**Kick-off: simple dissecting microscope for schools**

Schools want a plain dissecting microscope: one magnifier held over a glass stage, lit from below by daylight, with both hands left free for needles and forceps. There must be nothing electric. We plan 1,500 a year.

**Must fit**
- Loose 10x and 20x magnifiers: 20 mm barrel under a 24 mm flange, up to 30 g, focal lengths 25 and 12.5 mm.
- Standard 76 x 26 x 1 mm slides, lying flat and held with 0.5 to 2 N.
- A locker space 140 mm square and 190 mm high, at any focus setting, with the magnifier over the stage.

**Must do**
- Glass working surface at least 60 x 75 mm, carrying 20 N from resting hands anywhere on it.
- Magnifier's seat adjustable from 13 to 38 mm above a slide.
- Magnifier's centre able to reach any point of the middle 50 x 50 mm of the glass, at every focus height. It moves under 2 N or less and stays where it is left.
- Focus by either hand: 15 to 25 mm per knob turn, at no more than 0.08 N m.
- Focus holds with a finger resting on the magnifier (2 N), and survives 0.5 N m on a knob at the end of travel.
- Usable in both strong and weak daylight.
- Upright on a 10 degree slope with the magnifier at full reach. Mass no more than 1.4 kg, since pupils carry it.
- Stands up to wet specimens and daily wiping.

**Cost**
Works cost below 70 euros, tooling included over five years.

**Means**
We are a small instrument workshop with lathes, mills, drilling, grinding, sheet work and an assembly bench. Within reach are plastics moulders, iron and light-alloy foundries, gear cutters, spring makers, laser cutters, platers, painters, optical houses and the usual fastener stockists.

The designer's answer:

**What has to stay still**

Hands rest on the stage with 20 N, while a finger puts only 2 N on the magnifier. That decides what moves for focus. With a rack drive of about 22 mm per turn (3.5 mm pitch radius), a moving stage puts 20 x 3.5 = 70 N mm on the pinion. Friction varies between about 0.12 and 0.2, so drag that just holds 70 N mm when slippery reaches 117 when dry, over the 80 allowed at the knob. So the stage is fixed and the magnifier moves. Its side weighs about 2.4 N with a magnifier; with the finger, 4.4 x 3.5 = 15 N mm.

**Reaching the field without leaving the locker**

The post stands 38 mm behind the base's centre. From there the 50 mm field runs from 29 mm to its far corners at 83 mm. A single swinging arm covers only an arc. A sliding rod covers the field, but at the near edge its 54 mm of travel sticks out behind the post, 92 mm from the centre. The locker allows 70, so it would fit only when pulled forward. Two links, 45 and 50 mm between centres, reach 95 mm and fold over the stage. The outer link hangs under the inner one, which brings the lens down to the slide without lowering the post.

The links are 4 mm brass. Under 2 N at full reach a 16 x 4 section bends 0.06 mm; at 2 mm thick it would bend 0.5 mm and lose focus. Each pivot screw tightens on its own shoulder, so two nested wave washers are squeezed by a set amount, about 22 N. They press the inner link between 0.2 mm PTFE discs, and that friction holds the arm.

**A round post instead of a dovetail**

A dovetail slide guides well but needs several fitted faces and an adjustable gib. The cost limit speaks against it. A turned brass post, 16.95 mm across, runs in a reamed 17 mm bore in the pillar, with the rack cut straight into its back. At the top stop 46 mm of post is still guided, so the play droops the lens by 0.05 / 46 x 95 = 0.1 mm.

A round post must be kept from turning. A stop screw with a plain 2.27 mm point runs in a closed 2.3 mm slot in the post's front, and the slot's ends also set the 31 mm stroke. At 0.5 N m the pinion pushes with 500 / 3.5 = 143 N. On the screw's point, 1.4 mm from its root, that gives about 175 MPa; annealed stainless 303 bar yields at about 240.

**Drag that can be relied on**

The pinion has 14 teeth of module 0.5: 22 mm per turn. At 143 N its 6 mm wide teeth see about 140 MPa. A 100 N knock on a knob, 19 mm outside the bearing, is harder on the 3.95 mm spindle: 100 x 19 / 6.05 = 314 MPa, so it is alloy steel. Its journals lie in half seats in the pillar, which fix the mesh. A brass bearing block closes them from behind, pressed by two 35 N springs under its screw heads. Both halves rub: 2 x 70 N x 1.98 mm x 0.12 to 0.2 = 33 to 55 N mm, at least twice the 15 needed. Raising the arm takes up to 64 N mm. At a stop the teeth push the block back with 143 x tan 20° = 52 N, less than the springs' 70 N. Knobs on both ends suit either hand.

**Stage and light**

The glass is 85 x 75 x 3 mm, on the two arms of a U-shaped frame. Steel strips at the sides hook into its bevels, 0.4 mm below the top, so a 76 mm slide lies flat across them. Milled ledges in front and a flat on the collar behind shut the glass in lengthwise. Spring clips hold the slide.

Below, a 44 mm plane mirror and a concave one sit back to back in a rim that turns right over in a sprung fork. The concave mirror has a 100 mm focal length and stands about 50 mm below the glass top, so it gathers light into about half the width, roughly four times as bright.

**Weight low down**

The base is a 132 mm iron disc. Its 5 mm top and rim alone hold about 95 cm³: 0.69 kg in iron, 0.26 kg in aluminium. Aluminium would take out over 0.4 kg exactly where it steadies the stand. Of the six rubber pads, two stand further back than the pillar's axis.

**Processes for 1,500 a year**

- Base: sand cast, then turned and drilled; 2 degrees of draft and filleted corners in the recess.
- Stage frame: gravity die cast in A356. Cutting it from plate would waste nearly half the outline in the opening alone. Stock is left on the top, sides and pillar seat for milling.
- Pillar, collar and mirror rim: machined from 6061 aluminium and painted.
- Post, knobs, socket, stud, side screws and clip screws: turned brass, chromed or nickelled. The rack is milled and the pinion hobbed.
- Links: cut from brass plate, bored, polished and chromed.
- Post cap, pivot screws, spacers and trunnions: turned from free-cutting steel and nickelled, the pivot screws chromed; the stop screw from stainless bar.
- Bearing block: milled from brass.
- Side strips, clips and fork: laser cut and bent. Coil springs are wound by a spring maker.

Glass, mirrors, pads, wave washers, PTFE discs, pins and standard screws are bought.

**Order of assembly**

1. Pads and pins go into the base; the pillar is screwed on from below, then the frame and collar on top.
2. The post, with its cap, is greased and slid in. The stop screw is run in to the slot's floor, backed off half a turn and locked.
3. Spindle, block and springs follow. The block screws are seated with thread lock, then backed off half a turn. Then the knobs.
4. Glass, side strips and clips. The glass is lowered at a slight slant from the front, as the post cap overhangs its rear edge by 0.25 mm.
5. The arm is joined and mounted on the post, with a PTFE disc under the inner link and another under the washers at each pivot.
6. Socket, stud and fork go on the base, and a spring, shim and E-clip underneath hold the stud; the mirror springs into the fork last.

**Check against the brief**

- Magnifier fit: met; 20.1 mm bore in a 26 mm ring, for a 20 mm barrel and 24 mm flange.
- Glass surface: met; 71 x 85 mm flat between the bevels, for 60 x 75.
- 20 N on the stage: met. At the front edge of the glass it puts about 55 N on the rear M2.5 frame screw, which bears about 1,000, and about 30 MPa in one frame arm, at its rear screw hole, if that arm takes it all; A356 yields above 80. Over the 56 mm opening, a strip of glass only 30 mm wide carrying it alone would see 20 x 56 / 4 / 45 = 6 MPa, of float glass's 45. It can't tip the stand: 20 N x 10 mm beyond the line of the pads at a front corner, against 13.2 N x at least 52 mm.
- Slide held: met by calculation for one clip, 3.9 mm x 0.23 N/mm = 0.9 N of the 0.5 to 2 asked. Two on one slide make 1.8, which has to be measured.
- Seat height: met, 11.5 to 42.5 mm for 13 to 38.
- Reach: met. At the bottom of the stroke the outer link passes over the clips' knurled screws to bring the lens to the middle of the field's rear edge, and only 4.1 mm is free above the clips. Heads 8 mm high would stop it in the lowest 4 mm, so they are 3.5 mm high, which makes them harder to grip. The ring meets the post cap 25 mm from the post's axis, closer than the 29 needed.
- Arm force: not yet shown, to be tested. About 0.3 N is expected sideways at full reach. A push straight along a nearly stretched arm is harder: with dry metal pivots, at a friction of 0.2, it would take 2 to 3 N and miss. The PTFE discs on both faces of the inner link bring friction down to about 0.1, and so the push at the field's far corners, on the wider seats below, to 25 / 23 + 31 x 0.023 = 1.8 N: the elbow's 25 N mm, 23 mm off the line of push, and the post's 31, turning 0.023 rad per mm. That is too near the 2 N allowed, so friction and washer force must be measured before release. The pivot screws' shoulders allow for both discs' thickness, which keeps the washers at 22 N. The arm should still stay put: on a 10 degree slope it pulls round with about 10 N mm, and even at 0.05 the post pivot holds 22 x 0.05 x 14 = 15.
- Knob: met; 22 mm per turn of 15 to 25, and up to 0.066 N m of 0.08 with the post's rub in its bore, or 0.078 lifting a further 2 N at the ring.
- Holding 2 N: met by calculation, to be tested. The drive holds. On a 20 mm cap the post pivot would have almost nothing to spare, 220 N mm against 218. On a 12 mm spacer the elbow would narrowly miss: its washers would resist 22 x 6 = 132 N mm, and finger, magnifier and link bring about 138, so the ring could dip slightly. So the cap is 24 mm across and the elbow spacer 16: 22 x 12 = 264 against about 214, and 22 x 8 = 176 against about 143.
- 0.5 N m at a stop: met by the sums above.
- Strong and weak daylight: to be tested; nothing is electric.
- Locker: met without a magnifier; 132 of 140 wide and deep over the base, at most 165.9 of 190 high over the arm, which leaves 33 mm above the magnifier's seat. The schools must still say how far theirs stand above the flange.
- 10 degree slope: to be tested; about 33 degrees is expected.
- Mass: about 1.35 kg as drawn, of 1.4, but not yet sure: half a millimetre too much on the base's top and rim adds 60 g, so the casting needs a closer limit.
- Wet use: to be tested. Most outside surfaces are plated, painted or stainless. The post cap, spacers and trunnions could rust if only blackened, so they are nickelled, which costs a little more; the set screws and E-clip are stainless. The spindle and pillar screw are blackened, and the coil springs, shim and pivot washers bare; these are greased or sheltered, but may still rust, and any that do must become stainless or plated.
- Cost: not costed; quotes, with tooling spread over 7,500 pieces, must show under 70 euros before release.

Other trade-offs remain. With the lens over the stage, a level push of about 3.7 N on the raised ring tips the stand; on a 120 mm base 3 N would do it. The base can hardly grow beyond its 132 mm, as a top cast half a millimetre too thick already adds about 40 g to the 1.35 kg. Whether 3.7 N is enough for pupils has to be tested. The stop screw's play lets the lens swing about 0.3 mm at full reach, and the post's play in its bore adds to that. The block screws end 0.9 mm from the post, so longer ones must not be fitted. A clip forced round without slackening its screw can work the screw loose. That stays open; a nylon patch on the thread has to be tried.

design.py (build123d, millimetres) builds the pieces and their assembly, and ends with product, the parts list, where each made piece names the folder of its shop programs. Its other words: bodies: what moves as one, the first standing still; joins: how the copies of a body hold; joints: a tree, each at 0 in the pose drawn; holds_by: the pair that keeps a setting, or hand, or load; flexible: thin and springy; stops: copies that meet at the end of a range; couples: gears, screws, belts and cables; order: each copy with the way it comes from, and how far; show: about six seconds of the product at work; carries: the load of its use; yearly: how many are made in a year; spec: the ratings, loads, sizes and flows of such a product. Part 1 of 2:

FILE: design.py
"""Simple dissecting microscope: a swing arm for a magnifier, racked up and down over a glass stage and a mirror."""
from math import acos, cos, degrees, pi, radians, sin, tan

from build123d import *


PITCH = {2.5: 0.45, 3: 0.5, 4: 0.7, 6: 1, 8: 1, 12: 1}  # M8 and M12 are fine threads
CLEAR = {2.5: 2.9, 3: 3.4, 6: 6.6}
BREAK = 0.3  # chamfer of small turned edges
PLAY = 0.05  # running fits, off the shaft
KNURL_DEEP = 0.25

# Base
BASE_D, BASE_H, BASE_CHAMFER = 132, 18.5, 2
BASE_WALL, BASE_RIM, BASE_FILLET, DRAFT = 5, 5, 3, 2  # recess underneath
BOSS_D, BOSS_T, SPOT_D, SPOT_T = 18, 10.5, 14, 8  # bosses under pillar and socket, and the pillar screw's spot face
PAD_D, PAD_T, PAD_R, PAD_SEAT_D, PAD_SINK_D, PAD_SINK = 8, 2.2, 60, 13, 8.5, 1  # rubber feet in recesses
PADS = 6  # the rear pair stands behind the pillar, so that a push on arm or knob doesn't rock the stand
PILLAR_Y, MIRROR_Y = 38, -28

# Pillar
PILLAR_D, PILLAR_H = 24, 86
PILLAR_M, LOCK_WASHER_T = 6, 1.6  # screwed from below
PIN_D, PIN_L, PIN_X, PIN_DRILL = 3, 10, 6.5, 5.5  # two spring pins, ISO 8752, aim the pillar on the base
FLARE_D, FLARE_NECK_D, BEAD_H, BEAD_R, COVE_H, COVE_R = 33, 26, 3, 6, 1.5, 2
FOOT_H, HEAD_H = 2.5, 6  # straight parts of the two flares
SPIGOT_D, SPIGOT_H = 20, 4  # centres the stage frame
BORE_D, BORE_DRILL, BORE_FLOOR = 17, 16.7, 10.5
SPINDLE_Y, SPINDLE_Z = 11, 47.5  # behind the pillar's axis, above its foot
WINDOW_W, WINDOW_H, WINDOW_R, WINDOW_FLOOR = 7.2, 11, 2, 5  # room for the pinion
NUT_SEAT_D, NUT_SEAT_DEEP = 8, 0.3  # spot face under the locknut

# Stage
FRAME_W, FRAME_FRONT, FRAME_SHOULDER, FRAME_BACK, FRAME_H = 78, -98.5, -4, 21, 8.5  # y from the pillar's axis
FRAME_CHAMFER = 1  # room for the strips' lips
OPENING_W, OPENING_BACK, OPENING_R, OPENING_DRAFT = 56, -20, 10, 8
FRAME_T, SKIRT_W, END_WALL, POCKET_DRAFT, FRAME_FILLET = 3, 4.5, 5, 15, 1.5  # underside
SEAT_D, SEAT_T, CLIP_BOSS_D, CLIP_BOSS_T = 35, 4.5, 9, 6  # pads over the pillar and under the clips
FRAME_STOCK, SIDE_STOCK = 1, 1.5  # cast on where the frame is milled
LEDGE_L, LEDGE_H = 1.5, FRAME_STOCK  # left standing at each arm's end as the glass's front stop
GLASS_W, GLASS_L, GLASS_T = 75, 85, 3
GLASS_BEVEL = 2  # the lips lie sunk in the bevels, so a 76 x 26 slide (ISO 8037) lies flat and passes over them
COLLAR_D, COLLAR_T, COLLAR_FLAT, COLLAR_BORE, COLLAR_EDGE = 36, 4, 11.5, 17.5, 0.6
COLLAR_SCREW_R, COLLAR_SCREW_FIRST, COLLAR_SINK_D, COLLAR_SINK = 13, 90, 6, 0.7
COLLAR_TAP, COLLAR_DRILL = 5.2, 6.2  # depths in the pillar's head
STRIP_L, STRIP_T, STRIP_H, STRIP_Y = 100, 0.5, 10, -51.5
STRIP_SLANT, STRIP_R, LIP_CORNER = (9, 4), 6, 1  # the ends are cut back toward the lower edge
LIP_L, LIP_ANGLE, LIP_R = 4, 45, 0.5
SIDE_SCREW_PITCH, SIDE_SCREW_Z = 61, -5
SIDE_HEAD_D, SIDE_HEAD_H, SIDE_HEAD_EDGE, SIDE_HEAD_CONE = 9, 3.5, 0.6, 1
SIDE_NECK_D, SIDE_NECK_L, SIDE_THREAD_L = 5, 2, 5.5
SLOT_W, SLOT_DEEP = 1.5, 1  # screwdriver slots
CLIP_X, CLIP_Y, CLIP_TOE = 25.5, -8, 6
CLIP_IN, CLIP_OUT = 68, 219  # with its screw slackened, a clip turns either way until it meets the collar
CLIP_W, CLIP_T, CLIP_R, CLIP_END_R = 8, 0.4, 2, 3.5
CLIP_FLAT, CLIP_HUMP, CLIP_KNEE, CLIP_REACH, CLIP_TIP = 4.5, (8.5, 1), (15, -2), 50, (7, 4)  # along the clip, and up
CLIP_FREE = 4  # degrees that the hump is bent further than it sits
SPACER_D, SPACER_H = 6, 7
THUMB_D, THUMB_H, THUMB_EDGE, THUMB_L, THUMB_THREAD_L, THUMB_RIBS = 5, 3.5, 1.4, 12.5, 7, 16  # the outer link passes over the heads at the bottom stop

# Focus drive
MODULE, TEETH, SHIFT, PRESSURE, BACKLASH = 0.5, 14, 0.3, 20, 0.04
DOWN, UP = 11, 20  # stroke from the place as drawn: the ring's seat stands 11.5 to 42.5 above a slide, for f 12.5 (20x) and f 25 (10x)
POST_D, POST_L, POST_BORE, POST_OUT = BORE_D - PLAY, 91, 10, 20  # POST_OUT stands above the collar
STOP_SCREW_L, STOP_HEAD_D, STOP_HEAD_H, STOP_HEAD_R, STOP_SLOT_W = 16, 6, 2.4, 1.4, 1
KEYWAY_W, KEYWAY_FLOOR, STOP_TIP = 2.3, 6.2, 6.5  # closed slot for the stop screw, from the post's axis
DOG_D, DOG_L = KEYWAY_W - 0.03, 2.4  # the stop screw's plain point keys the post
CAP_D, CAP_H, CAP_EDGE = 24, 6, 0.8
CAP_M, CAP_THREAD_L, POST_TAP, POST_DRILL = 12, 15, 16.5, 18.5  # the cap screws into the tube
CAP_TAP, CAP_DRILL = 9, 11  # for the pivot screw
SPINDLE_D, SPINDLE_L = 4, 57.5
PINION_W, THRUST_D, THRUST_W = 6, 5.6, 7  # the teeth, with a thrust shoulder on each side
FLAT_L, FLAT_DEEP, SET_SCREW_L = 6, 0.5, 10  # for the set screws
BLOCK_W, BLOCK_H, BLOCK_FRONT, BLOCK_BACK = 16, 28, 10, 20.5
BLOCK_POCKET, BLOCK_M, BLOCK_SCREW_Z = 16, 3, 9.5
BLOCK_GAP, BLOCK_LIFT = 0.4, 0.25  # the block rides on the spindle, clear of the pillar, with its screws backed off half a turn
DRAG_WIRE, DRAG_D, DRAG_TURNS, DRAG_FREE = 0.8, 4.8, 4, 8.4  # a spring of 35 N under each screw's head gives the focus its drag
DRAG_SEAT_D, DRAG_SEAT_DEEP = 5, 6
KNOB_D, KNOB_W, KNOB_EDGE, KNOB_RIBS, KNOB_X, KNOB_TURN = 27, 9.5, 0.7, 84, 32, 8
HUB_D, HUB_L, KNOB_BORE_L, SET_SCREW_Z = 6.5, 9, 16.2, 13

# Swing arm
LINK_T, LINK_END_W, LINK_TAPER, LINK_FILLET, LINK_EDGE = 4, 16, 1.2, 4, 0.4
INNER_L, INNER_EYE_D, INNER_ANGLE = 45, 24, -117
OUTER_L, RING_D, OUTER_ANGLE = 50, 26, -62
RING_BORE = 20.1  # takes the 20 mm barrel of a loose 10x or 20x magnifier
PIVOT_HEAD_D, PIVOT_HEAD_H, PIVOT_HEAD_R, SINK_D = 12.5, 1.7, 0.8, 13
PIVOT_D, PIVOT_M, SINK_FLOOR = 6, 4, 2.5  # shoulder, thread, and the washers' seat above the link's underside
PIVOT_STEP_D, PIVOT_FLOAT = 9.6, 0.25  # a step under the head takes a hand's weight on the arm before the washers lie flat
PIVOT_OD, PIVOT_ID, PIVOT_T, PIVOT_HIGH = 12.6, 10, 0.2, 0.9  # two nested wave washers, 1.18 high when free, press each pivot with 22 N
ELBOW_D, ELBOW_H, ELBOW_BORE = 16, 3.5, 4.2
SLIP_T = 0.2  # PTFE discs on both faces of the inner link, at each pivot

# Mirror
RIM_D, RIM_H, RIM_EDGE = 47, 9, (0.5, 2)  # its edges lean in: across, and along the axis
RIM_BORE, RECESS_D, RECESS_DEEP = 40, 44.3, 2.2  # each mirror is cemented on a shoulder of its own
MIRROR_D, MIRROR_T = 44, 2
CONCAVE_D, CONCAVE_R = 41, 200  # the lower mirror's hollow
TRUNNION_D, TRUNNION_IN, TRUNNION_OUT, TRUNNION_COLLAR_D, TRUNNION_COLLAR_T = 2, 3.2, 1.2, 4, 0.6
TIGHT, TRUNNION_RIBS, TRUNNION_KNURL = 0.05, 12, 0.1  # the trunnion's knurled end is pressed into the rim
FORK_T, FORK_H, FORK_W, FORK_END_W, FORK_EYE = 0.8, 30, 10, 6.5, 2.2
FORK_FLAT = 7  # a flat seat for the screw between the two rolled sides
FORK_FREE = 4  # degrees that each side is rolled further than it sits
SOCKET_D, SOCKET_H, STUD_D, STUD_H = 9.5, 5, 6, 7
SOCKET_M, SOCKET_L, STUD_TAP, STUD_DRILL = 8, BOSS_T, 5, 5.9  # threads
SWIVEL_D, E_GROOVE_D, E_CLIP_T, STUD_TAIL = 5, 3.2, 0.6, 1.5  # groove for DIN 6799 3.2
COIL_WIRE, COIL_D, COIL_TURNS, COIL_FREE, COIL_L, COIL_SHIM_T = 0.6, 6.5, 3, 8.5, 4.5, 0.5  # draws the stud down on the socket
SWIVEL_ANGLE, TILT_ANGLE = 14, -8

# Worked out
DECK = PAD_T - PAD_SINK + BASE_H
STAGE_Z = DECK + PILLAR_H + SEAT_T
POST_TOP = STAGE_Z + COLLAR_T + POST_OUT
ARM_Z = POST_TOP + CAP_H
DRIVE_Z = DECK + SPINDLE_Z
PITCH_R = MODULE * TEETH / 2
PINION_D = MODULE * (TEETH + 2 + 2 * SHIFT)
RACK_Y = SPINDLE_Y - PITCH_R - SHIFT * MODULE  # the rack's datum line
RACK_PITCH = pi * MODULE
MESH_Z = DRIVE_Z - POST_TOP - PITCH_R * radians(KNOB_TURN)  # the gap that is in mesh, from the post's top
RACK_GAPS = [MESH_Z + i * RACK_PITCH for i in range(-int(UP / RACK_PITCH) - 2, int(DOWN / RACK_PITCH) + 4)]
RACK_END = RACK_GAPS[-1] + RACK_PITCH / 2
RACK_FLAT_END = DRIVE_Z - POST_TOP + DOWN + BLOCK_SCREW_Z + BLOCK_M  # the flat runs on to clear the upper block screw at the bottom stop
KEYWAY_Z, KEYWAY_L = DRIVE_Z - POST_TOP - (UP - DOWN) / 2, UP + DOWN + DOG_D
KNOB_L = HUB_L + KNOB_W
JOURNAL_D = SPINDLE_D - PLAY
DRAG_L = DRAG_SEAT_DEEP + BLOCK_LIFT
GLASS_Y = (FRAME_FRONT + LEDGE_L - COLLAR_FLAT) / 2  # shut in between the ledges and the collar's flat
LIP_RISE = GLASS_T - GLASS_BEVEL - (FRAME_W - GLASS_W) / 2 / tan(radians(LIP_ANGLE))  # where the bevel's slope meets the frame's side
PIVOT_GAP = PIVOT_HIGH + PIVOT_T
SHOULDER_L, PIVOT_THREAD_L = PIVOT_GAP + SINK_FLOOR + 2 * SLIP_T, ELBOW_H + LINK_T
MIRROR_SEAT = RIM_H / 2 - RECESS_DEEP
FORK_HALF = RIM_D / 2 + TRUNNION_COLLAR_T + FORK_T / 2
E_GROOVE_Z = -SOCKET_H - SOCKET_L - COIL_L - COIL_SHIM_T
STUD_END = E_GROOVE_Z - E_CLIP_T - PLAY - STUD_TAIL
SIDE_SCREW_YS = [STRIP_Y - SIDE_SCREW_PITCH / 2, STRIP_Y + SIDE_SCREW_PITCH / 2]
PINS = [Vector(-PIN_X, 0), Vector(PIN_X, 0)]
COLLAR_SCREWS = [Vector(COLLAR_SCREW_R, 0).rotate(Axis.Z, COLLAR_SCREW_FIRST + 120 * i) for i in range(3)]
CUT, STANDING = Mode.SUBTRACT, (Align.CENTER, Align.CENTER, Align.MIN)


def rod(d, z0, z1, mode=Mode.ADD):
    with Locations((0, 0, (z0 + z1) / 2)):
        Cylinder(d / 2, abs(z1 - z0), mode=mode)


def circle_at(builder, d, z):
    return builder.edges().filter_by(GeomType.CIRCLE).filter_by(lambda e: abs(e.radius - d / 2) + abs(e.arc_center.Z - z) < 1e-4)


def drill_point(d):
    return d / 2 / tan(radians(118 / 2))


def drilled(d, depth):
    """A blind hole down from z = 0, ending in the drill's point."""
    rod(d, 0, -depth, CUT)
    with Locations((0, 0, -depth - drill_point(d) / 2)):
        Cone(0, d / 2, drill_point(d), mode=CUT)


def tap_drill(m):
    return round(m - PITCH[m], 2)


def relief(m):
    """Diameter and width of the groove between a male thread and its shoulder."""
    return round(m - 1.4 * PITCH[m], 1), max(round(1.6 * PITCH[m], 1), 1)


def threaded_end(builder, m, z, length):
    """A male thread down from a shoulder at z."""
    d, w = relief(m)
    rod(d, z, z - w)
    rod(m, z - w, z - length)
    chamfer(circle_at(builder, m, z - length), (m - d) / 2)


def driver_slot(z, width=SLOT_W):
    with Locations((0, 0, z)):
        Box(PIVOT_HEAD_D + 1, width, 2 * SLOT_DEEP, mode=CUT)


def knurl(d, ribs, z0, z1, deep=KNURL_DEEP):
    with BuildSketch(Plane.XY.offset(z0)) as grooves:
        with PolarLocations(d / 2, ribs):
            Rectangle(deep * 2**0.5, deep * 2**0.5, rotation=45)
    extrude(grooves.sketch, z1 - z0, mode=CUT)


def tapped(m, z, tap_depth, drill_depth):
    """A blind thread down from z."""
    with Locations((0, 0, z)):
        rod(m, 0, -tap_depth, CUT)
        drilled(tap_drill(m), drill_depth)


def bent_strip(path, thickness, width):
    """Sheet along a middle line in the XZ plane."""
    with BuildPart() as strip:
        with BuildSketch(Plane.XZ):
            trace(path.edges(), thickness)
        extrude(amount=width / 2, both=True)
    return strip.part


# ---- Stand

def base_recess(stock=0):
    """The cast hollow under the base, through any stock on its underside."""
    deep, slope = BASE_H - BASE_WALL, tan(radians(DRAFT))
    rim, seat = BASE_D / 2 - BASE_RIM, PAD_SEAT_D / 2
    with BuildPart() as recess:
        with Locations((0, 0, -stock)):
            Cone(rim + stock * slope, rim - deep * slope, stock + deep, align=STANDING)
            with PolarLocations(PAD_R, PADS):
                Cone(seat - stock * slope, seat + deep * slope, stock + deep, align=STANDING, mode=CUT)
        fillet([e for e in recess.edges() if e.geom_type not in (GeomType.CIRCLE, GeomType.LINE)], BASE_FILLET + 1)
        fillet(recess.edges().group_by(Axis.Z)[-1], BASE_FILLET)
        with Locations((0, PILLAR_Y, BASE_H - BOSS_T), (0, MIRROR_Y, BASE_H - BOSS_T)):
            Cone(BOSS_D / 2 - 1, BOSS_D / 2, BOSS_T - BASE_WALL, align=STANDING, mode=CUT)
        fillet(circle_at(recess, BOSS_D, BASE_H - BASE_WALL), BASE_FILLET - 1)
    return recess.part


def make_base():
    with BuildPart() as base:
        rod(BASE_D, 0, BASE_H)
        chamfer(circle_at(base, BASE_D, BASE_H), BASE_CHAMFER)
        chamfer(circle_at(base, BASE_D, 0), BREAK)
        add(base_recess(), mode=CUT)
        with PolarLocations(PAD_R, PADS):
            rod(PAD_SINK_D, 0, PAD_SINK, CUT)
        with Locations((0, PILLAR_Y)):
            rod(SPOT_D, 0, BASE_H - SPOT_T, CUT)
            rod(CLEAR[PILLAR_M], 0, BASE_H, CUT)
            with Locations((0, 0, BASE_H)), Locations(*PINS):
                drilled(PIN_D, PIN_DRILL)
        with Locations((0, MIRROR_Y)):
            rod(SOCKET_M, 0, BASE_H, CUT)
    return base.part


def flare(z, way):
    """Where the bead starts, meets the cove, and runs into the shaft, as (radius, z)."""
    return (FLARE_D / 2, z), (FLARE_NECK_D / 2, z + way * BEAD_H), (PILLAR_D / 2, z + way * (BEAD_H + COVE_H))


def spindle_seat(way):
    """The half bearing across pillar or block, open toward the other one; the journal lies on its floor."""
    with BuildPart() as seat:
        with BuildSketch(Plane.YZ):
            with Locations((SPINDLE_Y + way * (SPINDLE_D - JOURNAL_D / 2), 0)):
                SlotCenterToCenter(SPINDLE_D, SPINDLE_D)
        extrude(amount=PILLAR_D / 2, both=True)
    return seat.part


def make_pillar():
    foot, head = flare(FOOT_H, 1), flare(PILLAR_H - HEAD_H, -1)
    top = PILLAR_H + SPIGOT_H
    with BuildPart() as pillar:
        with BuildSketch(Plane.XZ):
            with BuildLine():
                Polyline(head[0], (FLARE_D / 2, PILLAR_H), (0, PILLAR_H), (0, 0), (FLARE_D / 2, 0), foot[0])
                for (start, neck, shaft), way in (foot, 1), (head, -1):
                    RadiusArc(start, neck, -way * BEAD_R)
                    RadiusArc(neck, shaft, way * COVE_R)
                Line(foot[2], head[2])
            make_face()
        revolve(axis=Axis.Z)
        rod(SPIGOT_D - PLAY, PILLAR_H, top)
        chamfer(circle_at(pillar, SPIGOT_D - PLAY, top), BREAK)
        rod(BORE_D, BORE_FLOOR + 1, top, CUT)
        with Locations((0, 0, top)):
            drilled(BORE_DRILL, top - BORE_FLOOR)
        rod(PILLAR_M, 0, BORE_FLOOR, CUT)
        with Locations(Rot(X=180)), Locations(*PINS):
            drilled(PIN_D, PIN_DRILL)
        with Locations(*COLLAR_SCREWS):
            tapped(2.5, PILLAR_H, COLLAR_TAP, COLLAR_DRILL)
        # back: spindle bearing, pinion window and the block's screws
        add(Pos(Z=SPINDLE_Z) * spindle_seat(1), mode=CUT)
        with BuildSketch(Plane.XZ.offset(-WINDOW_FLOOR)):
            with Locations((0, SPINDLE_Z)):
                RectangleRounded(WINDOW_W, WINDOW_H, WINDOW_R)
        extrude(amount=-PILLAR_D, mode=CUT)
        with Locations(Plane.XZ), Locations((0, SPINDLE_Z - BLOCK_SCREW_Z), (0, SPINDLE_Z + BLOCK_SCREW_Z)):
            rod(BLOCK_M, 0, -PILLAR_D, CUT)
        # front: the stop screw and a seat for its nut
        with Locations(Plane.XZ), Locations((0, SPINDLE_Z)):
            rod(3, 0, PILLAR_D, CUT)
            rod(NUT_SEAT_D, PILLAR_D / 2 - NUT_SEAT_DEEP, PILLAR_D, CUT)
    return pillar.part


# ---- Stage

def frame_casting():
    """The stage frame as cast, with stock on its top, its sides and the pillar's seat."""
    half = FRAME_W / 2 + SIDE_STOCK
    with BuildPart() as casting:
        with BuildSketch(Plane.XY.offset(FRAME_STOCK)):
            with BuildLine():
                Polyline((-half, FRAME_SHOULDER), (-half, FRAME_FRONT), (half, FRAME_FRONT), (half, FRAME_SHOULDER))
                ThreePointArc((half, FRAME_SHOULDER), (0, FRAME_BACK), (-half, FRAME_SHOULDER))
            make_face()
        extrude(amount=FRAME_H + FRAME_STOCK, dir=(0, 0, -1), taper=DRAFT)
        with BuildSketch(Plane.XY.offset(FRAME_STOCK)):
            with Locations((0, OPENING_BACK)):
                RectangleRounded(OPENING_W, -FRAME_FRONT, OPENING_R, align=(Align.CENTER, Align.MAX))
        extrude(amount=FRAME_H + 2 * FRAME_STOCK, dir=(0, 0, -1), taper=-OPENING_DRAFT, mode=CUT)
        with BuildPart(mode=CUT) as pocket:  # leaves a skirt down each side and a wall at each arm's end
            with BuildSketch(Plane.XY.offset(-FRAME_H)):
                with Locations((0, FRAME_FRONT + END_WALL)):
                    RectangleRounded(FRAME_W - 2 * SKIRT_W, -2 * FRAME_FRONT, 4, align=(Align.CENTER, Align.MIN))
            extrude(amount=FRAME_H - FRAME_T, taper=POCKET_DRAFT)
            fillet(pocket.edges().group_by(Axis.Z)[-1], FRAME_FILLET)
        for x, y, d, t in (0, 0, SEAT_D, SEAT_T + FRAME_STOCK), (-CLIP_X, CLIP_Y, CLIP_BOSS_D, CLIP_BOSS_T), (CLIP_X, CLIP_Y, CLIP_BOSS_D, CLIP_BOSS_T):
            with BuildSketch(Plane.XY.offset(-FRAME_T)):
                with Locations((x, y)):
                    Circle(d / 2)
            extrude(amount=t - FRAME_T, dir=(0, 0, -1), taper=POCKET_DRAFT)
            fillet(circle_at(casting, d, -FRAME_T), FRAME_FILLET)
    return casting.part

def make_stage_frame():
    with BuildPart() as frame:
        add(frame_casting())
        with BuildSketch(Plane.XZ) as section:
            with Locations((0, LEDGE_H)):
                Rectangle(FRAME_W, 2 * FRAME_H, align=(Align.CENTER, Align.MAX))
            chamfer(section.vertices().group_by(Axis.Y)[-1], LEDGE_H + FRAME_CHAMFER)
        extrude(amount=-2 * FRAME_FRONT, both=True, mode=Mode.INTERSECT)
        with Locations((0, FRAME_FRONT + LEDGE_L)):
            Box(FRAME_W, -2 * FRAME_FRONT, FRAME_H, align=(Align.CENTER, Align.MIN, Align.MIN), mode=CUT)
        rod(SEAT_D, -SEAT_T, -FRAME_H, CUT)
        rod(SPIGOT_D, 0, -FRAME_H, CUT)
        with Locations(*COLLAR_SCREWS):
            rod(CLEAR[2.5], 0, -FRAME_H, CUT)
        with Locations((-CLIP_X, CLIP_Y), (CLIP_X, CLIP_Y)):
            rod(3, 0, -FRAME_H, CUT)
        with Locations(Plane.YZ), Locations(*[(y, SIDE_SCREW_Z) for y in SIDE_SCREW_YS]):
            rod(3, FRAME_W / 2, OPENING_W / 2 + 2, CUT)
            rod(3, -FRAME_W / 2, -OPENING_W / 2 - 2, CUT)
    return frame.part


def make_collar():
    with BuildPart() as collar:
        rod(COLLAR_D, 0, COLLAR_T)
        chamfer(circle_at(collar, COLLAR_D, COLLAR_T), COLLAR_EDGE)
        Hole(COLLAR_BORE / 2)
        split(bisect_by=Plane.XZ.offset(COLLAR_FLAT), keep=Keep.BOTTOM)  # the flat is the glass's rear stop
        with Locations((0, 0, COLLAR_T)), Locations(*COLLAR_SCREWS):
            CounterBoreHole(CLEAR[2.5] / 2, COLLAR_SINK_D / 2, COLLAR_SINK)
    return collar.part

def strip_path():
    """Middle line from the lower edge, along +x, to the lip; the inner face is z = 0, the frame's top x = 0."""
    corner = Vector(LIP_RISE + STRIP_T / 2 * tan(radians(LIP_ANGLE / 2)), -STRIP_T / 2)
    return FilletPolyline((-STRIP_H, -STRIP_T / 2), corner, corner + Vector(LIP_L, 0).rotate(Axis.Z, LIP_ANGLE), radius=LIP_R + STRIP_T / 2)


def make_side_strip():
    """The play in its holes lets it down on the glass's bevel before the screws are tightened."""
    path = strip_path()
    with BuildPart() as strip:
        add(bent_strip(path, STRIP_T, STRIP_L))
        with BuildSketch() as outline:
            with Locations((-STRIP_H, 0)):
                Rectangle(2 * STRIP_H, STRIP_L, align=(Align.MIN, Align.CENTER))
            for way in -1, 1:
                with Locations((-STRIP_H, way * STRIP_L / 2)):
                    Polygon((0, 0), (STRIP_SLANT[0], 0), (0, -way * STRIP_SLANT[1]), align=None, mode=CUT)
            fillet(outline.vertices().group_by(Axis.X)[0], STRIP_R)
        extrude(amount=2 * LIP_L, both=True, mode=Mode.INTERSECT)
        fillet(strip.edges().filter_by(lambda e: abs(e.length - STRIP_T) < 1e-4).group_by(Axis.X)[-1], LIP_CORNER)
        with Locations((SIDE_SCREW_Z, 0)), GridLocations(0, SIDE_SCREW_PITCH, 1, 2):
            Hole(CLEAR[3] / 2)
    return strip.part


def make_side_screw():
    """Its neck takes the slot of a loose hand rest."""
    top = SIDE_NECK_L + SIDE_HEAD_H
    with BuildPart() as screw:
        rod(SIDE_HEAD_D, SIDE_NECK_L, top)
        chamfer(circle_at(screw, SIDE_HEAD_D, top), SIDE_HEAD_EDGE)
        chamfer(circle_at(screw, SIDE_HEAD_D, SIDE_NECK_L), SIDE_HEAD_CONE)
        rod(SIDE_NECK_D, 0, SIDE_NECK_L)
        threaded_end(screw, 3, 0, SIDE_THREAD_L)
        driver_slot(top)
    return screw.part


def clip_path():
    """Middle line from the tail, over the hump, down to the glass and up to the tip."""
    touch = Vector(CLIP_REACH, GLASS_T - SPACER_H - PLAY)
    points = (-CLIP_W / 2, 0), (CLIP_FLAT, 0), CLIP_HUMP, CLIP_KNEE, touch, touch + CLIP_TIP
    return FilletPolyline(*[Vector(p) + (0, CLIP_T / 2) for p in points], radius=CLIP_R + CLIP_T / 2)


def make_stage_clip():
    path = clip_path()
    with BuildPart() as clip:
        add(bent_strip(path, CLIP_T, CLIP_W))
        corners = clip.edges().filter_by(lambda e: abs(e.length - CLIP_T) < 1e-4).sort_by(Axis.X)
        fillet(corners[:2] + corners[-2:], CLIP_END_R)
        Hole(CLEAR[3] / 2)
    return clip.part


def make_clip_spacer():
    return make_ring(SPACER_D, CLEAR[3], SPACER_H)


def make_clip_screw():
    with BuildPart() as screw:
        rod(THUMB_D, 0, THUMB_H)
        fillet(circle_at(screw, THUMB_D, THUMB_H), THUMB_EDGE)
        knurl(THUMB_D, THUMB_RIBS, 0, THUMB_H)
        rod(3, 0, -THUMB_L)
        chamfer(circle_at(screw, 3, -THUMB_L), (3 - relief(3)[0]) / 2)
    return screw.part


# ---- Focus drive

def make_post():
    """A tube with its top at z = 0, the rack cut in its back and the keyway in its front."""
    slope = tan(radians(PRESSURE))
    gap = RACK_PITCH / 4 + BACKLASH / 2
    with BuildPart() as post:
        rod(POST_D, 0, -POST_L)
        chamfer(post.edges().filter_by(GeomType.CIRCLE), BREAK)
        Hole(POST_BORE / 2)
        tapped(CAP_M, 0, POST_TAP, POST_DRILL)
        with BuildSketch(Plane.YZ):
            with Locations((RACK_Y + MODULE, RACK_FLAT_END)):
                Rectangle(POST_D, POST_L, align=(Align.MIN, Align.MAX))
            with Locations(*[(RACK_Y, z) for z in RACK_GAPS]):
                Polygon(*[(y, side * (gap + y * slope)) for y, side in ((-1.25 * MODULE, -1), (MODULE, -1), (MODULE, 1), (-1.25 * MODULE, 1))], align=None)
        extrude(amount=POST_D / 2, both=True, mode=CUT)
        with BuildSketch(Plane.XZ.offset(KEYWAY_FLOOR)):
            with Locations((0, KEYWAY_Z)):
                SlotOverall(KEYWAY_L, KEYWAY_W, rotation=90)
        extrude(amount=POST_D, mode=CUT)
    return post.part


def make_post_cap():
    with BuildPart() as cap:
        rod(CAP_D, 0, CAP_H)
        chamfer(circle_at(cap, CAP_D, 0), CAP_EDGE)
        threaded_end(cap, CAP_M, 0, CAP_THREAD_L)
        tapped(PIVOT_M, CAP_H, CAP_TAP, CAP_DRILL)
    return cap.part


def make_stop_screw():
    """Run in to the keyway's floor, backed off half a turn and locked by its nut."""
    shoulder = DOG_L - STOP_SCREW_L
    with BuildPart() as screw:
        rod(STOP_HEAD_D, 0, STOP_HEAD_H)
        fillet(circle_at(screw, STOP_HEAD_D, STOP_HEAD_H), STOP_HEAD_R)
        rod(3, 0, shoulder)
        chamfer(circle_at(screw, 3, shoulder), (3 - DOG_D) / 2)
        rod(DOG_D, shoulder, -STOP_SCREW_L)
        driver_slot(STOP_HEAD_H, STOP_SLOT_W)
    return screw.part


def pinion_tooth():
    base_r, root_r = PITCH_R * cos(radians(PRESSURE)), PINION_D / 2 - 2.25 * MODULE
    thick = RACK_PITCH / 2 + 2 * SHIFT * MODULE * tan(radians(PRESSURE)) - BACKLASH

    def involute(r):
        return tan(acos(base_r / r)) - acos(base_r / r)

    radii = [base_r + (PINION_D / 2 - base_r) * i / 4 for i in range(5)]
    flank = [Vector(r, 0).rotate(Axis.Z, degrees(thick / 2 / PITCH_R + involute(PITCH_R) - involute(r))) for r in radii]
    root = flank[0] * (root_r / base_r)
    with BuildSketch() as tooth:
        with BuildLine():
            Spline(*flank)
            Polyline(flank[0], root, (0, 0))
            mirror(about=Plane.XZ)
            ThreePointArc(flank[-1], (PINION_D / 2, 0), (flank[-1].X, -flank[-1].Y))
        make_face()
    return tooth.sketch


def make_pinion_spindle():
    d = JOURNAL_D
    tooth = pinion_tooth()
    with BuildPart() as spindle:
        rod(d, -SPINDLE_L / 2, SPINDLE_L / 2)
        chamfer(spindle.edges().filter_by(GeomType.CIRCLE), BREAK)
        rod(THRUST_D, -THRUST_W / 2, THRUST_W / 2)
        with BuildSketch():
            Circle(PINION_D / 2 - 2.25 * MODULE)
            with PolarLocations(0, TEETH):
                add(tooth)
        extrude(amount=PINION_W / 2, both=True)
        with Locations((d - FLAT_DEEP, 0, -SPINDLE_L / 2), (d - FLAT_DEEP, 0, SPINDLE_L / 2)):
            Box(d, d, 2 * FLAT_L, mode=CUT)
    return spindle.part


def make_bearing_block():
    """Its origin lies on the pillar's axis, level with the spindle."""
    with BuildPart() as block:
        with BuildSketch():
            with Locations((0, BLOCK_FRONT)):
                Rectangle(BLOCK_W, BLOCK_BACK - BLOCK_FRONT, align=(Align.CENTER, Align.MIN))
            with Locations((0, BLOCK_GAP)):
                Circle(PILLAR_D / 2, mode=CUT)
        extrude(amount=BLOCK_H / 2, both=True)
        add(spindle_seat(-1), mode=CUT)
        with BuildSketch(Plane.XZ):
            RectangleRounded(WINDOW_W, WINDOW_H, WINDOW_R)
        extrude(amount=-BLOCK_POCKET, mode=CUT)
        with Locations(Plane.XZ), GridLocations(0, 2 * BLOCK_SCREW_Z, 1, 2):
            rod(CLEAR[BLOCK_M], 0, -BLOCK_BACK, CUT)
            rod(DRAG_SEAT_D, DRAG_SEAT_DEEP - BLOCK_BACK, -BLOCK_BACK, CUT)
    return block.part


def make_drag_spring():
    return make_ring(DRAG_D, DRAG_D - 2 * DRAG_WIRE, DRAG_L)


def make_knob():
    """The hub's end is z = 0."""
    with BuildPart() as knob:
        rod(KNOB_D, HUB_L, KNOB_L)
        chamfer(knob.edges().filter_by(GeomType.CIRCLE), KNOB_EDGE)
        knurl(KNOB_D, KNOB_RIBS, HUB_L, KNOB_L)
        rod(HUB_D, 0, HUB_L)
        with Locations(Rot(X=180)):
            drilled(SPINDLE_D, KNOB_BORE_L)
        with Locations(Plane.YZ), Locations((0, SET_SCREW_Z)):
            rod(3, 0, KNOB_D, CUT)
    return knob.part


# ---- Swing arm

def link_outline(length, eye_d):
    """An eye at the origin, and a tapered bar to the elbow on +x."""
    with BuildSketch() as outline:
        Circle(eye_d / 2)
        with Locations((length, 0)):
            Circle(LINK_END_W / 2)
        tangent = Vector(0, LINK_END_W / 2).rotate(Axis.Z, -LINK_TAPER) + (length, 0)
        root = tangent.Y + tangent.X * tan(radians(LINK_TAPER))
        Polygon((0, -root), (tangent.X, -tangent.Y), tangent, (0, root), align=None)
        fillet(outline.vertices().filter_by_position(Axis.X, 1, eye_d / 2), LINK_FILLET)
    return outline.sketch


def make_inner_link():
    with BuildPart() as link:
        extrude(link_outline(INNER_L, INNER_EYE_D), LINK_T)
        chamfer(link.edges().group_by(Axis.Z)[-1], LINK_EDGE)
        with Locations((0, 0, LINK_T), (INNER_L, 0, LINK_T)):
            CounterBoreHole(PIVOT_D / 2, SINK_D / 2, LINK_T - SINK_FLOOR)
    return link.part


def make_outer_link():
    with BuildPart() as link:
        extrude(link_outline(OUTER_L, RING_D), LINK_T)
        Hole(RING_BORE / 2)
        chamfer(link.edges().group_by(Axis.Z)[-1], LINK_EDGE)
        with Locations((OUTER_L, 0)):
            Hole(PIVOT_M / 2)
    return link.part


def make_pivot_screw():
    with BuildPart() as screw:
        rod(PIVOT_HEAD_D, 0, PIVOT_HEAD_H)
        fillet(circle_at(screw, PIVOT_HEAD_D, PIVOT_HEAD_H), PIVOT_HEAD_R)
        rod(PIVOT_STEP_D, 0, PIVOT_FLOAT - PIVOT_GAP)
        rod(PIVOT_D - PLAY, 0, -SHOULDER_L)
        threaded_end(screw, PIVOT_M, -SHOULDER_L, PIVOT_THREAD_L)
        driver_slot(PIVOT_HEAD_H)
    return screw.part


def make_elbow_spacer():
    """The pivot screw's shoulder clamps it to the outer link."""
    return make_ring(ELBOW_D, ELBOW_BORE, ELBOW_H)


# ---- Mirror

def make_mirror_rim():
    across, along = RIM_EDGE
    with BuildPart() as rim:
        with BuildSketch(Plane.XZ):
            Polygon((RIM_BORE / 2, 0), (RIM_D / 2, 0), (RIM_D / 2, RIM_H / 2 - along), (RIM_D / 2 - across, RIM_H / 2),
                    (RECESS_D / 2, RIM_H / 2), (RECESS_D / 2, MIRROR_SEAT), (RIM_BORE / 2, MIRROR_SEAT), align=None)
            mirror(about=Plane.XZ)
        revolve(axis=Axis.Z)
        with Locations(Plane.YZ):
            rod(TRUNNION_D, -RIM_D, RIM_D, CUT)
    return rim.part


def make_trunnion():
    with BuildPart() as pin:
        rod(TRUNNION_D + TIGHT, 0, -TRUNNION_IN)
        rod(TRUNNION_COLLAR_D, 0, TRUNNION_COLLAR_T)
        rod(TRUNNION_D, TRUNNION_COLLAR_T, TRUNNION_COLLAR_T + TRUNNION_OUT)
        chamfer(circle_at(pin, TRUNNION_D + TIGHT, -TRUNNION_IN) + circle_at(pin, TRUNNION_D, TRUNNION_COLLAR_T + TRUNNION_OUT), BREAK / 2)
        knurl(TRUNNION_D + TIGHT, TRUNNION_RIBS, -TRUNNION_IN, -BREAK, TRUNNION_KNURL)
    return pin.part


def fork_path():
    top = FORK_H + FORK_END_W / 2
    return FilletPolyline((-FORK_HALF, top), (-FORK_HALF, FORK_T / 2), (FORK_HALF, FORK_T / 2), (FORK_HALF, top), radius=FORK_HALF - FORK_FLAT / 2)


def make_fork():
    path = fork_path()
    with BuildPart() as fork:
        add(bent_strip(path, FORK_T, FORK_W))
        with BuildSketch(Plane.YZ):  # it tapers to round ends
            Polygon((-FORK_W / 2, 0), (FORK_W / 2, 0), (FORK_END_W / 2, FORK_H), (-FORK_END_W / 2, FORK_H), align=None)
            with Locations((0, FORK_H)):
                Circle(FORK_END_W / 2)
                Circle(FORK_EYE / 2, mode=CUT)
        extrude(amount=RIM_D, both=True, mode=Mode.INTERSECT)
        Hole(CLEAR[3] / 2)
    return fork.part


def make_swivel_stud():
    d = SWIVEL_D - PLAY
    with BuildPart() as stud:
        rod(STUD_D, 0, STUD_H)
        rod(d, 0, E_GROOVE_Z)
        rod(E_GROOVE_D, E_GROOVE_Z, STUD_END + STUD_TAIL)
        rod(d, STUD_END + STUD_TAIL, STUD_END)
        chamfer(circle_at(stud, d, STUD_END), BREAK)
        tapped(3, STUD_H, STUD_TAP, STUD_DRILL)
    return stud.part


def make_swivel_socket():
    with BuildPart() as socket:
        rod(SOCKET_D, 0, SOCKET_H)
        chamfer(circle_at(socket, SOCKET_D, SOCKET_H), BREAK)
        threaded_end(socket, SOCKET_M, 0, SOCKET_L)
        Hole(SWIVEL_D / 2)
    return socket.part


def make_swivel_spring():
    return make_ring(COIL_D, COIL_D - 2 * COIL_WIRE, COIL_L)


# ---- Bought parts

def make_ring(d, bore, height):
    with BuildPart() as ring:
        rod(d, 0, height)
        Hole(bore / 2)
    return ring.part


def make_disc(d, height):
    with BuildPart() as disc:
        rod(d, 0, height)
    return disc.part


def make_pad():
    with BuildPart() as pad:
        Cone(0.42 * PAD_D, PAD_D / 2, PAD_T, align=(Align.CENTER, Align.CENTER, Align.MAX))
    return pad.part


def make_glass():
    with BuildPart() as glass:
        Box(GLASS_W, GLASS_L, GLASS_T, align=STANDING)
        chamfer(glass.edges().filter_by(Axis.Y).group_by(Axis.Z)[-1], GLASS_BEVEL)
    return glass.part


def make_concave_mirror():
    with BuildPart() as glass:
        with BuildSketch(Plane.XZ):
            Rectangle(MIRROR_D / 2, MIRROR_T, align=Align.MIN)
            with Locations((0, -(CONCAVE_R**2 - (CONCAVE_D / 2) ** 2) ** 0.5)):
                Circle(CONCAVE_R, mode=CUT)
        revolve(axis=Axis.Z)
    return glass.part


def make_wave_washer(outside, bore, sheet, high):  # drawn pressed to its working height
    wave = (high - sheet) / 2
    turns = [radians(10 * i) for i in range(36)]
    edges = [Edge.make_spline([(d / 2 * cos(a), d / 2 * sin(a), wave + wave * cos(3 * a)) for a in turns], periodic=True) for d in (bore, outside)]
    with BuildPart() as spring:
        extrude(Face.make_surface_from_curves(*edges), sheet, dir=(0, 0, 1))
    return spring.part


def make_pan_screw(m, length, head_d, head_h, slotted=False):
    with BuildPart() as screw:
        rod(head_d, 0, head_h)
        fillet(circle_at(screw, head_d, head_h), head_h * (0.3 if slotted else 0.6))
        rod(m, 0, -length)
        chamfer(circle_at(screw, m, -length), 0.12 * m)
        with Locations((0, 0, head_h)), PolarLocations(0, 1 if slotted else 2, angular_range=180):
            Box(head_d if slotted else m, 0.25 * m, head_h, mode=CUT)
    return screw.part


def hex_socket(z, across, depth):
    with BuildSketch(Plane.XY.offset(z)) as key:
        RegularPolygon(across / 2, 6, major_radius=False)
    extrude(key.sketch, -depth, mode=CUT)


def make_pillar_screw():
    with BuildPart() as screw:
        rod(10, 0, 6)
        rod(PILLAR_M, 0, -20)
        hex_socket(6, 5, 3.3)
    return screw.part


def make_spring_pin():
    wall, lead, slit = 0.6, 0.6, 0.36
    with BuildPart() as pin:
        rod(PIN_D, -PIN_L / 2, PIN_L / 2)
        chamfer(pin.edges().filter_by(GeomType.CIRCLE), lead, wall / 2)
        Hole(PIN_D / 2 - wall)
        Box(slit, PIN_D, PIN_L, align=(Align.CENTER, Align.MAX, Align.CENTER), mode=CUT)
    return pin.part


def make_set_screw():
    with BuildPart() as screw:
        rod(3, 0, -SET_SCREW_L)
        chamfer(circle_at(screw, 3, -SET_SCREW_L), 0.36)
        hex_socket(0, 1.5, 2)
    return screw.part

def make_locknut():
    with BuildPart() as nut:
        rod(6.4, 0, 2.4)
        chamfer(nut.edges().filter_by(GeomType.CIRCLE), 0.34, 0.45)
        with BuildSketch():
            RegularPolygon(5.5 / 2, 6, major_radius=False)
        extrude(amount=2.4, mode=Mode.INTERSECT)
        Hole(1.5)
    return nut.part


def make_e_clip():
    with BuildPart() as clip:
        add(make_ring(7, E_GROOVE_D, E_CLIP_T))
        Box(7, 2.7, 2, align=(Align.MIN, Align.CENTER, Align.CENTER), mode=CUT)
    return clip.part


# ---- Where things stand
STAND = Pos(0, PILLAR_Y, DECK)
STAGE = Pos(0, PILLAR_Y, STAGE_Z)
DRIVE = Pos(0, PILLAR_Y, DRIVE_Z)
SPINDLE = DRIVE * Pos(0, SPINDLE_Y) * Rot(X=KNOB_TURN) * Plane((0, 0, 0), (0, -1, 0), (1, 0, 0)).location
KNOBS = [SPINDLE * Rot(X=turn) * Pos(Z=KNOB_X - KNOB_L) for turn in (0, 180)]
BLOCK_SCREWS = [DRIVE * Pos(0, BLOCK_BACK + BLOCK_LIFT, way * BLOCK_SCREW_Z) * Rot(X=-90) for way in (-1, 1)]
SIDES = [STAGE * Pos(0, STRIP_Y) * Rot(Z=turn) * Pos(FRAME_W / 2) * Rot(Y=-90) for turn in (0, 180)]
CLIPS = [STAGE * Pos(side * CLIP_X, CLIP_Y) * Rot(Z=-90 - side * CLIP_TOE) for side in (1, -1)]
INNER = Pos(0, PILLAR_Y, ARM_Z + SLIP_T) * Rot(Z=INNER_ANGLE)
ELBOW = INNER * Pos(INNER_L)
OUTER = ELBOW * Rot(Z=OUTER_ANGLE - INNER_ANGLE + 180) * Pos(-OUTER_L, 0, -SLIP_T - ELBOW_H - LINK_T)
SWIVEL = Pos(0, MIRROR_Y, DECK + SOCKET_H) * Rot(Z=SWIVEL_ANGLE)
MIRROR = SWIVEL * Pos(Z=STUD_H + FORK_H) * Rot(X=TILT_ANGLE)
FOLD = degrees(acos((INNER_L**2 + OUTER_L**2 - (RING_D + CAP_D) ** 2 / 4) / (2 * INNER_L * OUTER_L)))  # the ring meets the cap
ELBOW_RANGE = [round(way * (180 - FOLD) - OUTER_ANGLE + INNER_ANGLE, 1) for way in (-1, 1)]

if __name__ == "__main__":
    strip, side_screw, clip, clip_screw = make_side_strip(), make_side_screw(), make_stage_clip(), make_clip_screw()
    knob, set_screw, pivot_screw, trunnion = make_knob(), make_set_screw(), make_pivot_screw(), make_trunnion()
    pad, pin, spacer, drag_spring = make_pad(), make_spring_pin(), make_clip_spacer(), make_drag_spring()

    collar_screw, block_screw = make_pan_screw(2.5, 12, 5, 2.1), make_pan_screw(BLOCK_M, 12, 5.6, 2.4)
    pivot_wave = make_wave_washer(PIVOT_OD, PIVOT_ID, PIVOT_T, PIVOT_HIGH)
    sink_disc = make_ring(PIVOT_OD, PIVOT_D, SLIP_T)
    side_seats = [side * Pos(SIDE_SCREW_Z, way * SIDE_SCREW_PITCH / 2, -STRIP_T) * Rot(X=180) for side in SIDES for way in (-1, 1)]
    assembly = Compound(children=[
        Pos(Z=PAD_T - PAD_SINK) * make_base(),  # Base-1
        *[at * Pos(Z=PAD_T) * pad for at in PolarLocations(PAD_R, PADS)],  # Pad
        *[STAND * Pos(at) * pin for at in PINS],  # Pillar pin
        STAND * make_pillar(),  # Pillar-1
        STAND * Pos(Z=-SPOT_T - LOCK_WASHER_T) * make_ring(11.8, 6.1, LOCK_WASHER_T),  # Lock washer-1
        STAND * Pos(Z=-SPOT_T - LOCK_WASHER_T) * Rot(X=180) * make_pillar_screw(),  # Pillar screw-1
        STAGE * make_stage_frame(),  # Stage frame-1
        STAGE * make_collar(),  # Collar-1
        *[STAGE * Pos(at) * Pos(Z=COLLAR_T - COLLAR_SINK) * collar_screw for at in COLLAR_SCREWS],  # Collar screw
        STAGE * Pos(0, GLASS_Y) * make_glass(),  # Stage glass-1
        *[side * strip for side in SIDES],  # Side strip
        *[seat * Rot(Z=-35) * side_screw for seat in side_seats],  # Side screw
        *[at * spacer for at in CLIPS],  # Clip spacer
        *[at * Pos(Z=SPACER_H) * clip for at in CLIPS],  # Stage clip
        *[at * Pos(Z=SPACER_H + CLIP_T) * clip_screw for at in CLIPS],  # Clip screw
        Pos(0, PILLAR_Y, POST_TOP) * make_post(),  # Post-1
        Pos(0, PILLAR_Y, POST_TOP) * make_post_cap(),  # Post cap-1
        DRIVE * Rot(X=90) * Pos(Z=STOP_TIP + STOP_SCREW_L) * Rot(Z=60) * make_stop_screw(),  # Stop screw-1
        DRIVE * Rot(X=90) * Pos(Z=PILLAR_D / 2 - NUT_SEAT_DEEP) * make_locknut(),  # Locknut-1
        SPINDLE * make_pinion_spindle(),  # Pinion spindle-1
        DRIVE * make_bearing_block(),  # Bearing block-1
        *[at * Pos(Z=-DRAG_L) * drag_spring for at in BLOCK_SCREWS],  # Drag spring
        *[at * block_screw for at in BLOCK_SCREWS],  # Block screw
        *[at * knob for at in KNOBS],  # Knob
        *[at * Pos(JOURNAL_D / 2 - FLAT_DEEP + SET_SCREW_L, 0, SET_SCREW_Z) * Rot(Y=90) * set_screw for at in KNOBS],  # Set screw
        INNER * make_inner_link(),  # Inner link-1
        OUTER * make_outer_link(),  # Outer link-1
        ELBOW * Pos(Z=-SLIP_T - ELBOW_H) * make_elbow_spacer(),  # Elbow spacer-1
        INNER * Pos(Z=-SLIP_T) * make_ring(CAP_D, PIVOT_D, SLIP_T),  # Cap disc-1
        ELBOW * Pos(Z=-SLIP_T) * make_ring(ELBOW_D, PIVOT_D, SLIP_T),  # Elbow disc-1
        *[at * Pos(Z=SINK_FLOOR) * sink_disc for at in (INNER, ELBOW)],  # Sink disc
        *[at * Pos(Z=SINK_FLOOR + SLIP_T + up) * pivot_wave for at in (INNER, ELBOW) for up in (0, PIVOT_T)],  # Pivot washer
        *[at * Pos(Z=SINK_FLOOR + SLIP_T + PIVOT_GAP) * Rot(Z=turn) * pivot_screw for at, turn in ((INNER, 78), (ELBOW, 15))],  # Pivot screw
        SWIVEL * Pos(Z=-SOCKET_H) * make_swivel_socket(),  # Swivel socket-1
        SWIVEL * make_swivel_stud(),  # Swivel stud-1
        SWIVEL * Pos(Z=E_GROOVE_Z + COIL_SHIM_T) * make_swivel_spring(),  # Swivel spring-1
        SWIVEL * Pos(Z=E_GROOVE_Z) * make_ring(10, SWIVEL_D, COIL_SHIM_T),  # Swivel shim-1
        SWIVEL * Pos(Z=E_GROOVE_Z - E_CLIP_T) * make_e_clip(),  # E-clip-1
        SWIVEL * Pos(Z=STUD_H) * make_fork(),  # Fork-1
        SWIVEL * Pos(Z=STUD_H + FORK_T) * Rot(Z=50) * make_pan_screw(3, 5, 6, 1.8, slotted=True),  # Fork screw-1
        MIRROR * make_mirror_rim(),  # Mirror rim-1
        *[MIRROR * Rot(Y=turn) * Pos(Z=RIM_D / 2) * trunnion for turn in (90, -90)],  # Trunnion
        MIRROR * Pos(Z=MIRROR_SEAT) * make_disc(MIRROR_D, MIRROR_T),  # Plane mirror-1
        MIRROR * Pos(Z=-MIRROR_SEAT - MIRROR_T) * make_concave_mirror(),  # Concave mirror-1
    ])


def made(name, material, finish, *threads, **more):
    return {name: {"folder": name.lower().replace(" ", "_"), "material": material, "finish": finish, **({"threads": list(threads)} if threads else {}), **more}}


def thread(male, m, start, end):
    return {"male": male, "d": m, "pitch": PITCH[m], "from": list(start), "to": list(end)}


def put(*copies, way=(0, 0, 1), travel=30):
    return {"put": list(copies), "from": list(way), "travel": travel}


def copies(name, count):
    return [f"{name}-{i + 1}" for i in range(count)]


BRASS, ALUMINIUM, STEEL, SPRING = "brass C360", "aluminium 6061-T6", "free-cutting steel 11SMnPb30", "stainless spring steel 301"
STAINLESS_SHEET, STAINLESS_BAR = "stainless steel 304", "stainless steel 303"
BELOW, FRONT, BACK, LEFT, RIGHT = (0, 0, -1), (0, -1, 0), (0, 1, 0), (-1, 0, 0), (1, 0, 0)
TILT_AXIS, MIRROR_UP = Plane(MIRROR).x_dir, Plane(MIRROR).z_dir
THREAD_LOCKED = [("Post cap-1", "Post-1"), ("Pivot screw-1", "Post cap-1"), ("Pivot screw-2", "Outer link-1"), ("Set screw-1", "Knob-1"), ("Set screw-2", "Knob-2"),
                 ("Swivel socket-1", "Base-1"), ("Fork screw-1", "Swivel stud-1"), ("Block screw-1", "Pillar-1"), ("Block screw-2", "Pillar-1")]

product = {
    "name": "Dissecting microscope",
    "yearly": 1500,
    "pieces": {
        **made("Base", "cast iron", "black paint", thread(False, SOCKET_M, (0, MIRROR_Y, BASE_H), (0, MIRROR_Y, BASE_H - BOSS_T))),
        **made("Pillar", ALUMINIUM, "black paint", thread(False, 3, (0, NUT_SEAT_DEEP - PILLAR_D / 2, SPINDLE_Z), (0, -BORE_D / 2, SPINDLE_Z))),
        **made("Stage frame", "aluminium A356", "black paint",
               *[thread(False, 3, (x, CLIP_Y, 0), (x, CLIP_Y, -CLIP_BOSS_T)) for x in (-CLIP_X, CLIP_X)],
               *[thread(False, 3, (way * FRAME_W / 2, y, SIDE_SCREW_Z), (way * (FRAME_W / 2 - SIDE_THREAD_L), y, SIDE_SCREW_Z)) for way in (-1, 1) for y in SIDE_SCREW_YS]),
        **made("Collar", ALUMINIUM, "black paint"),
        **made("Side strip", STAINLESS_SHEET, "stainless steel"),
        **made("Side screw", BRASS, "chrome", thread(True, 3, (0, 0, 0), (0, 0, -SIDE_THREAD_L))),
        **made("Stage clip", SPRING, "stainless steel", flexible=True),
        **made("Clip spacer", STEEL, "nickel"),
        **made("Clip screw", BRASS, "nickel", thread(True, 3, (0, 0, THUMB_THREAD_L - THUMB_L), (0, 0, -THUMB_L))),
        **made("Post", BRASS, "chrome", thread(False, CAP_M, (0, 0, 0), (0, 0, -POST_TAP))),
        **made("Post cap", STEEL, "nickel", thread(True, CAP_M, (0, 0, 0), (0, 0, -CAP_THREAD_L)), thread(False, PIVOT_M, (0, 0, CAP_H), (0, 0, CAP_H - CAP_TAP))),
        **made("Stop screw", STAINLESS_BAR, "stainless steel", thread(True, 3, (0, 0, 0), (0, 0, DOG_L - STOP_SCREW_L))),
        **made("Pinion spindle", "alloy steel 42CrMo4", "blackened steel"),
        **made("Bearing block", BRASS, "black paint"),
        **made("Drag spring", "spring steel", "bright steel"),
        **made("Knob", BRASS, "chrome"),
        **made("Inner link", "brass C260", "chrome"),
        **made("Outer link", "brass C260", "chrome", thread(False, PIVOT_M, (OUTER_L, 0, LINK_T), (OUTER_L, 0, 0))),
        **made("Pivot screw", STEEL, "chrome", thread(True, PIVOT_M, (0, 0, -SHOULDER_L), (0, 0, -SHOULDER_L - PIVOT_THREAD_L))),
        **made("Elbow spacer", STEEL, "nickel"),
        **made("Swivel socket", BRASS, "nickel", thread(True, SOCKET_M, (0, 0, 0), (0, 0, -SOCKET_L))),
        **made("Swivel stud", BRASS, "nickel"),
        **made("Swivel spring", "spring steel", "bright steel"),
        **made("Fork", "spring steel", "black paint", flexible=True),
        **made("Mirror rim", ALUMINIUM, "black paint"),
        **made("Trunnion", STEEL, "nickel"),
        "Stage glass": {"bought": "float glass 85 x 75 x 3, edges ground, long edges bevelled 2 x 45", "material": "glass", "finish": "clear", "grams": 47},
        "Plane mirror": {"bought": "plane glass mirror 44 x 2", "material": "glass", "finish": "chrome", "grams": 7.6},  # silvered
        "Concave mirror": {"bought": "concave glass mirror 44 x 2, f 100", "material": "glass", "finish": "chrome", "grams": 5.9},  # silvered
        "Pad": {"bought": "FOOT 8x2.2"},
        "Pillar pin": {"bought": "slotted spring pin ISO 8752 3 x 10, heavy duty, 6.32 kN", "material": "spring steel", "finish": "oiled spring steel", "grams": 0.33, "flexible": True},
        "Lock washer": {"bought": "spring lock washer M6, DIN 127 B, 6.1 x 11.8 x 1.6", "material": "zinc steel", "finish": "zinc steel", "grams": 0.9},
        "Fork screw": {"bought": "slotted pan head screw DIN 85 M3x5", "material": "steel", "finish": "nickel", "grams": 0.6, "threads": [thread(True, 3, (0, 0, 0), (0, 0, -5))]},
        "Pillar screw": {"bought": "ISO4762 M6x20"},
        "Collar screw": {"bought": "ISO7045 M2.5x12", "finish": "nickel"},
        "Block screw": {"bought": "ISO7045 M3x12", "finish": "nickel"},
        "Locknut": {"bought": "ISO4032 M3", "finish": "brass"},
        "Set screw": {"bought": "ISO4026 M3x10", "finish": "stainless steel"},
        "Cap disc": {"bought": "PTFE disc 24 x 6 x 0.2", "material": "PTFE", "finish": "clear", "grams": 0.19},
        "Elbow disc": {"bought": "PTFE disc 16 x 6 x 0.2", "material": "PTFE", "finish": "clear", "grams": 0.08},
        "Sink disc": {"bought": "PTFE disc 12.6 x 6 x 0.2", "material": "PTFE", "finish": "clear", "grams": 0.04},
        "Pivot washer": {"bought": "wave spring washer for bearing 624, 12.6 x 10 x 0.2, 15 N", "material": "spring steel", "finish": "bright steel", "grams": 0.07, "flexible": True},
        "Swivel shim": {"bought": "shim ring 5 x 10 x 0.5, steel, DIN 988", "material": "steel strip, cold rolled", "finish": "steel", "grams": 0.23},
        "E-clip": {"bought": "DIN6799 3.2", "finish": "stainless steel"},
    },
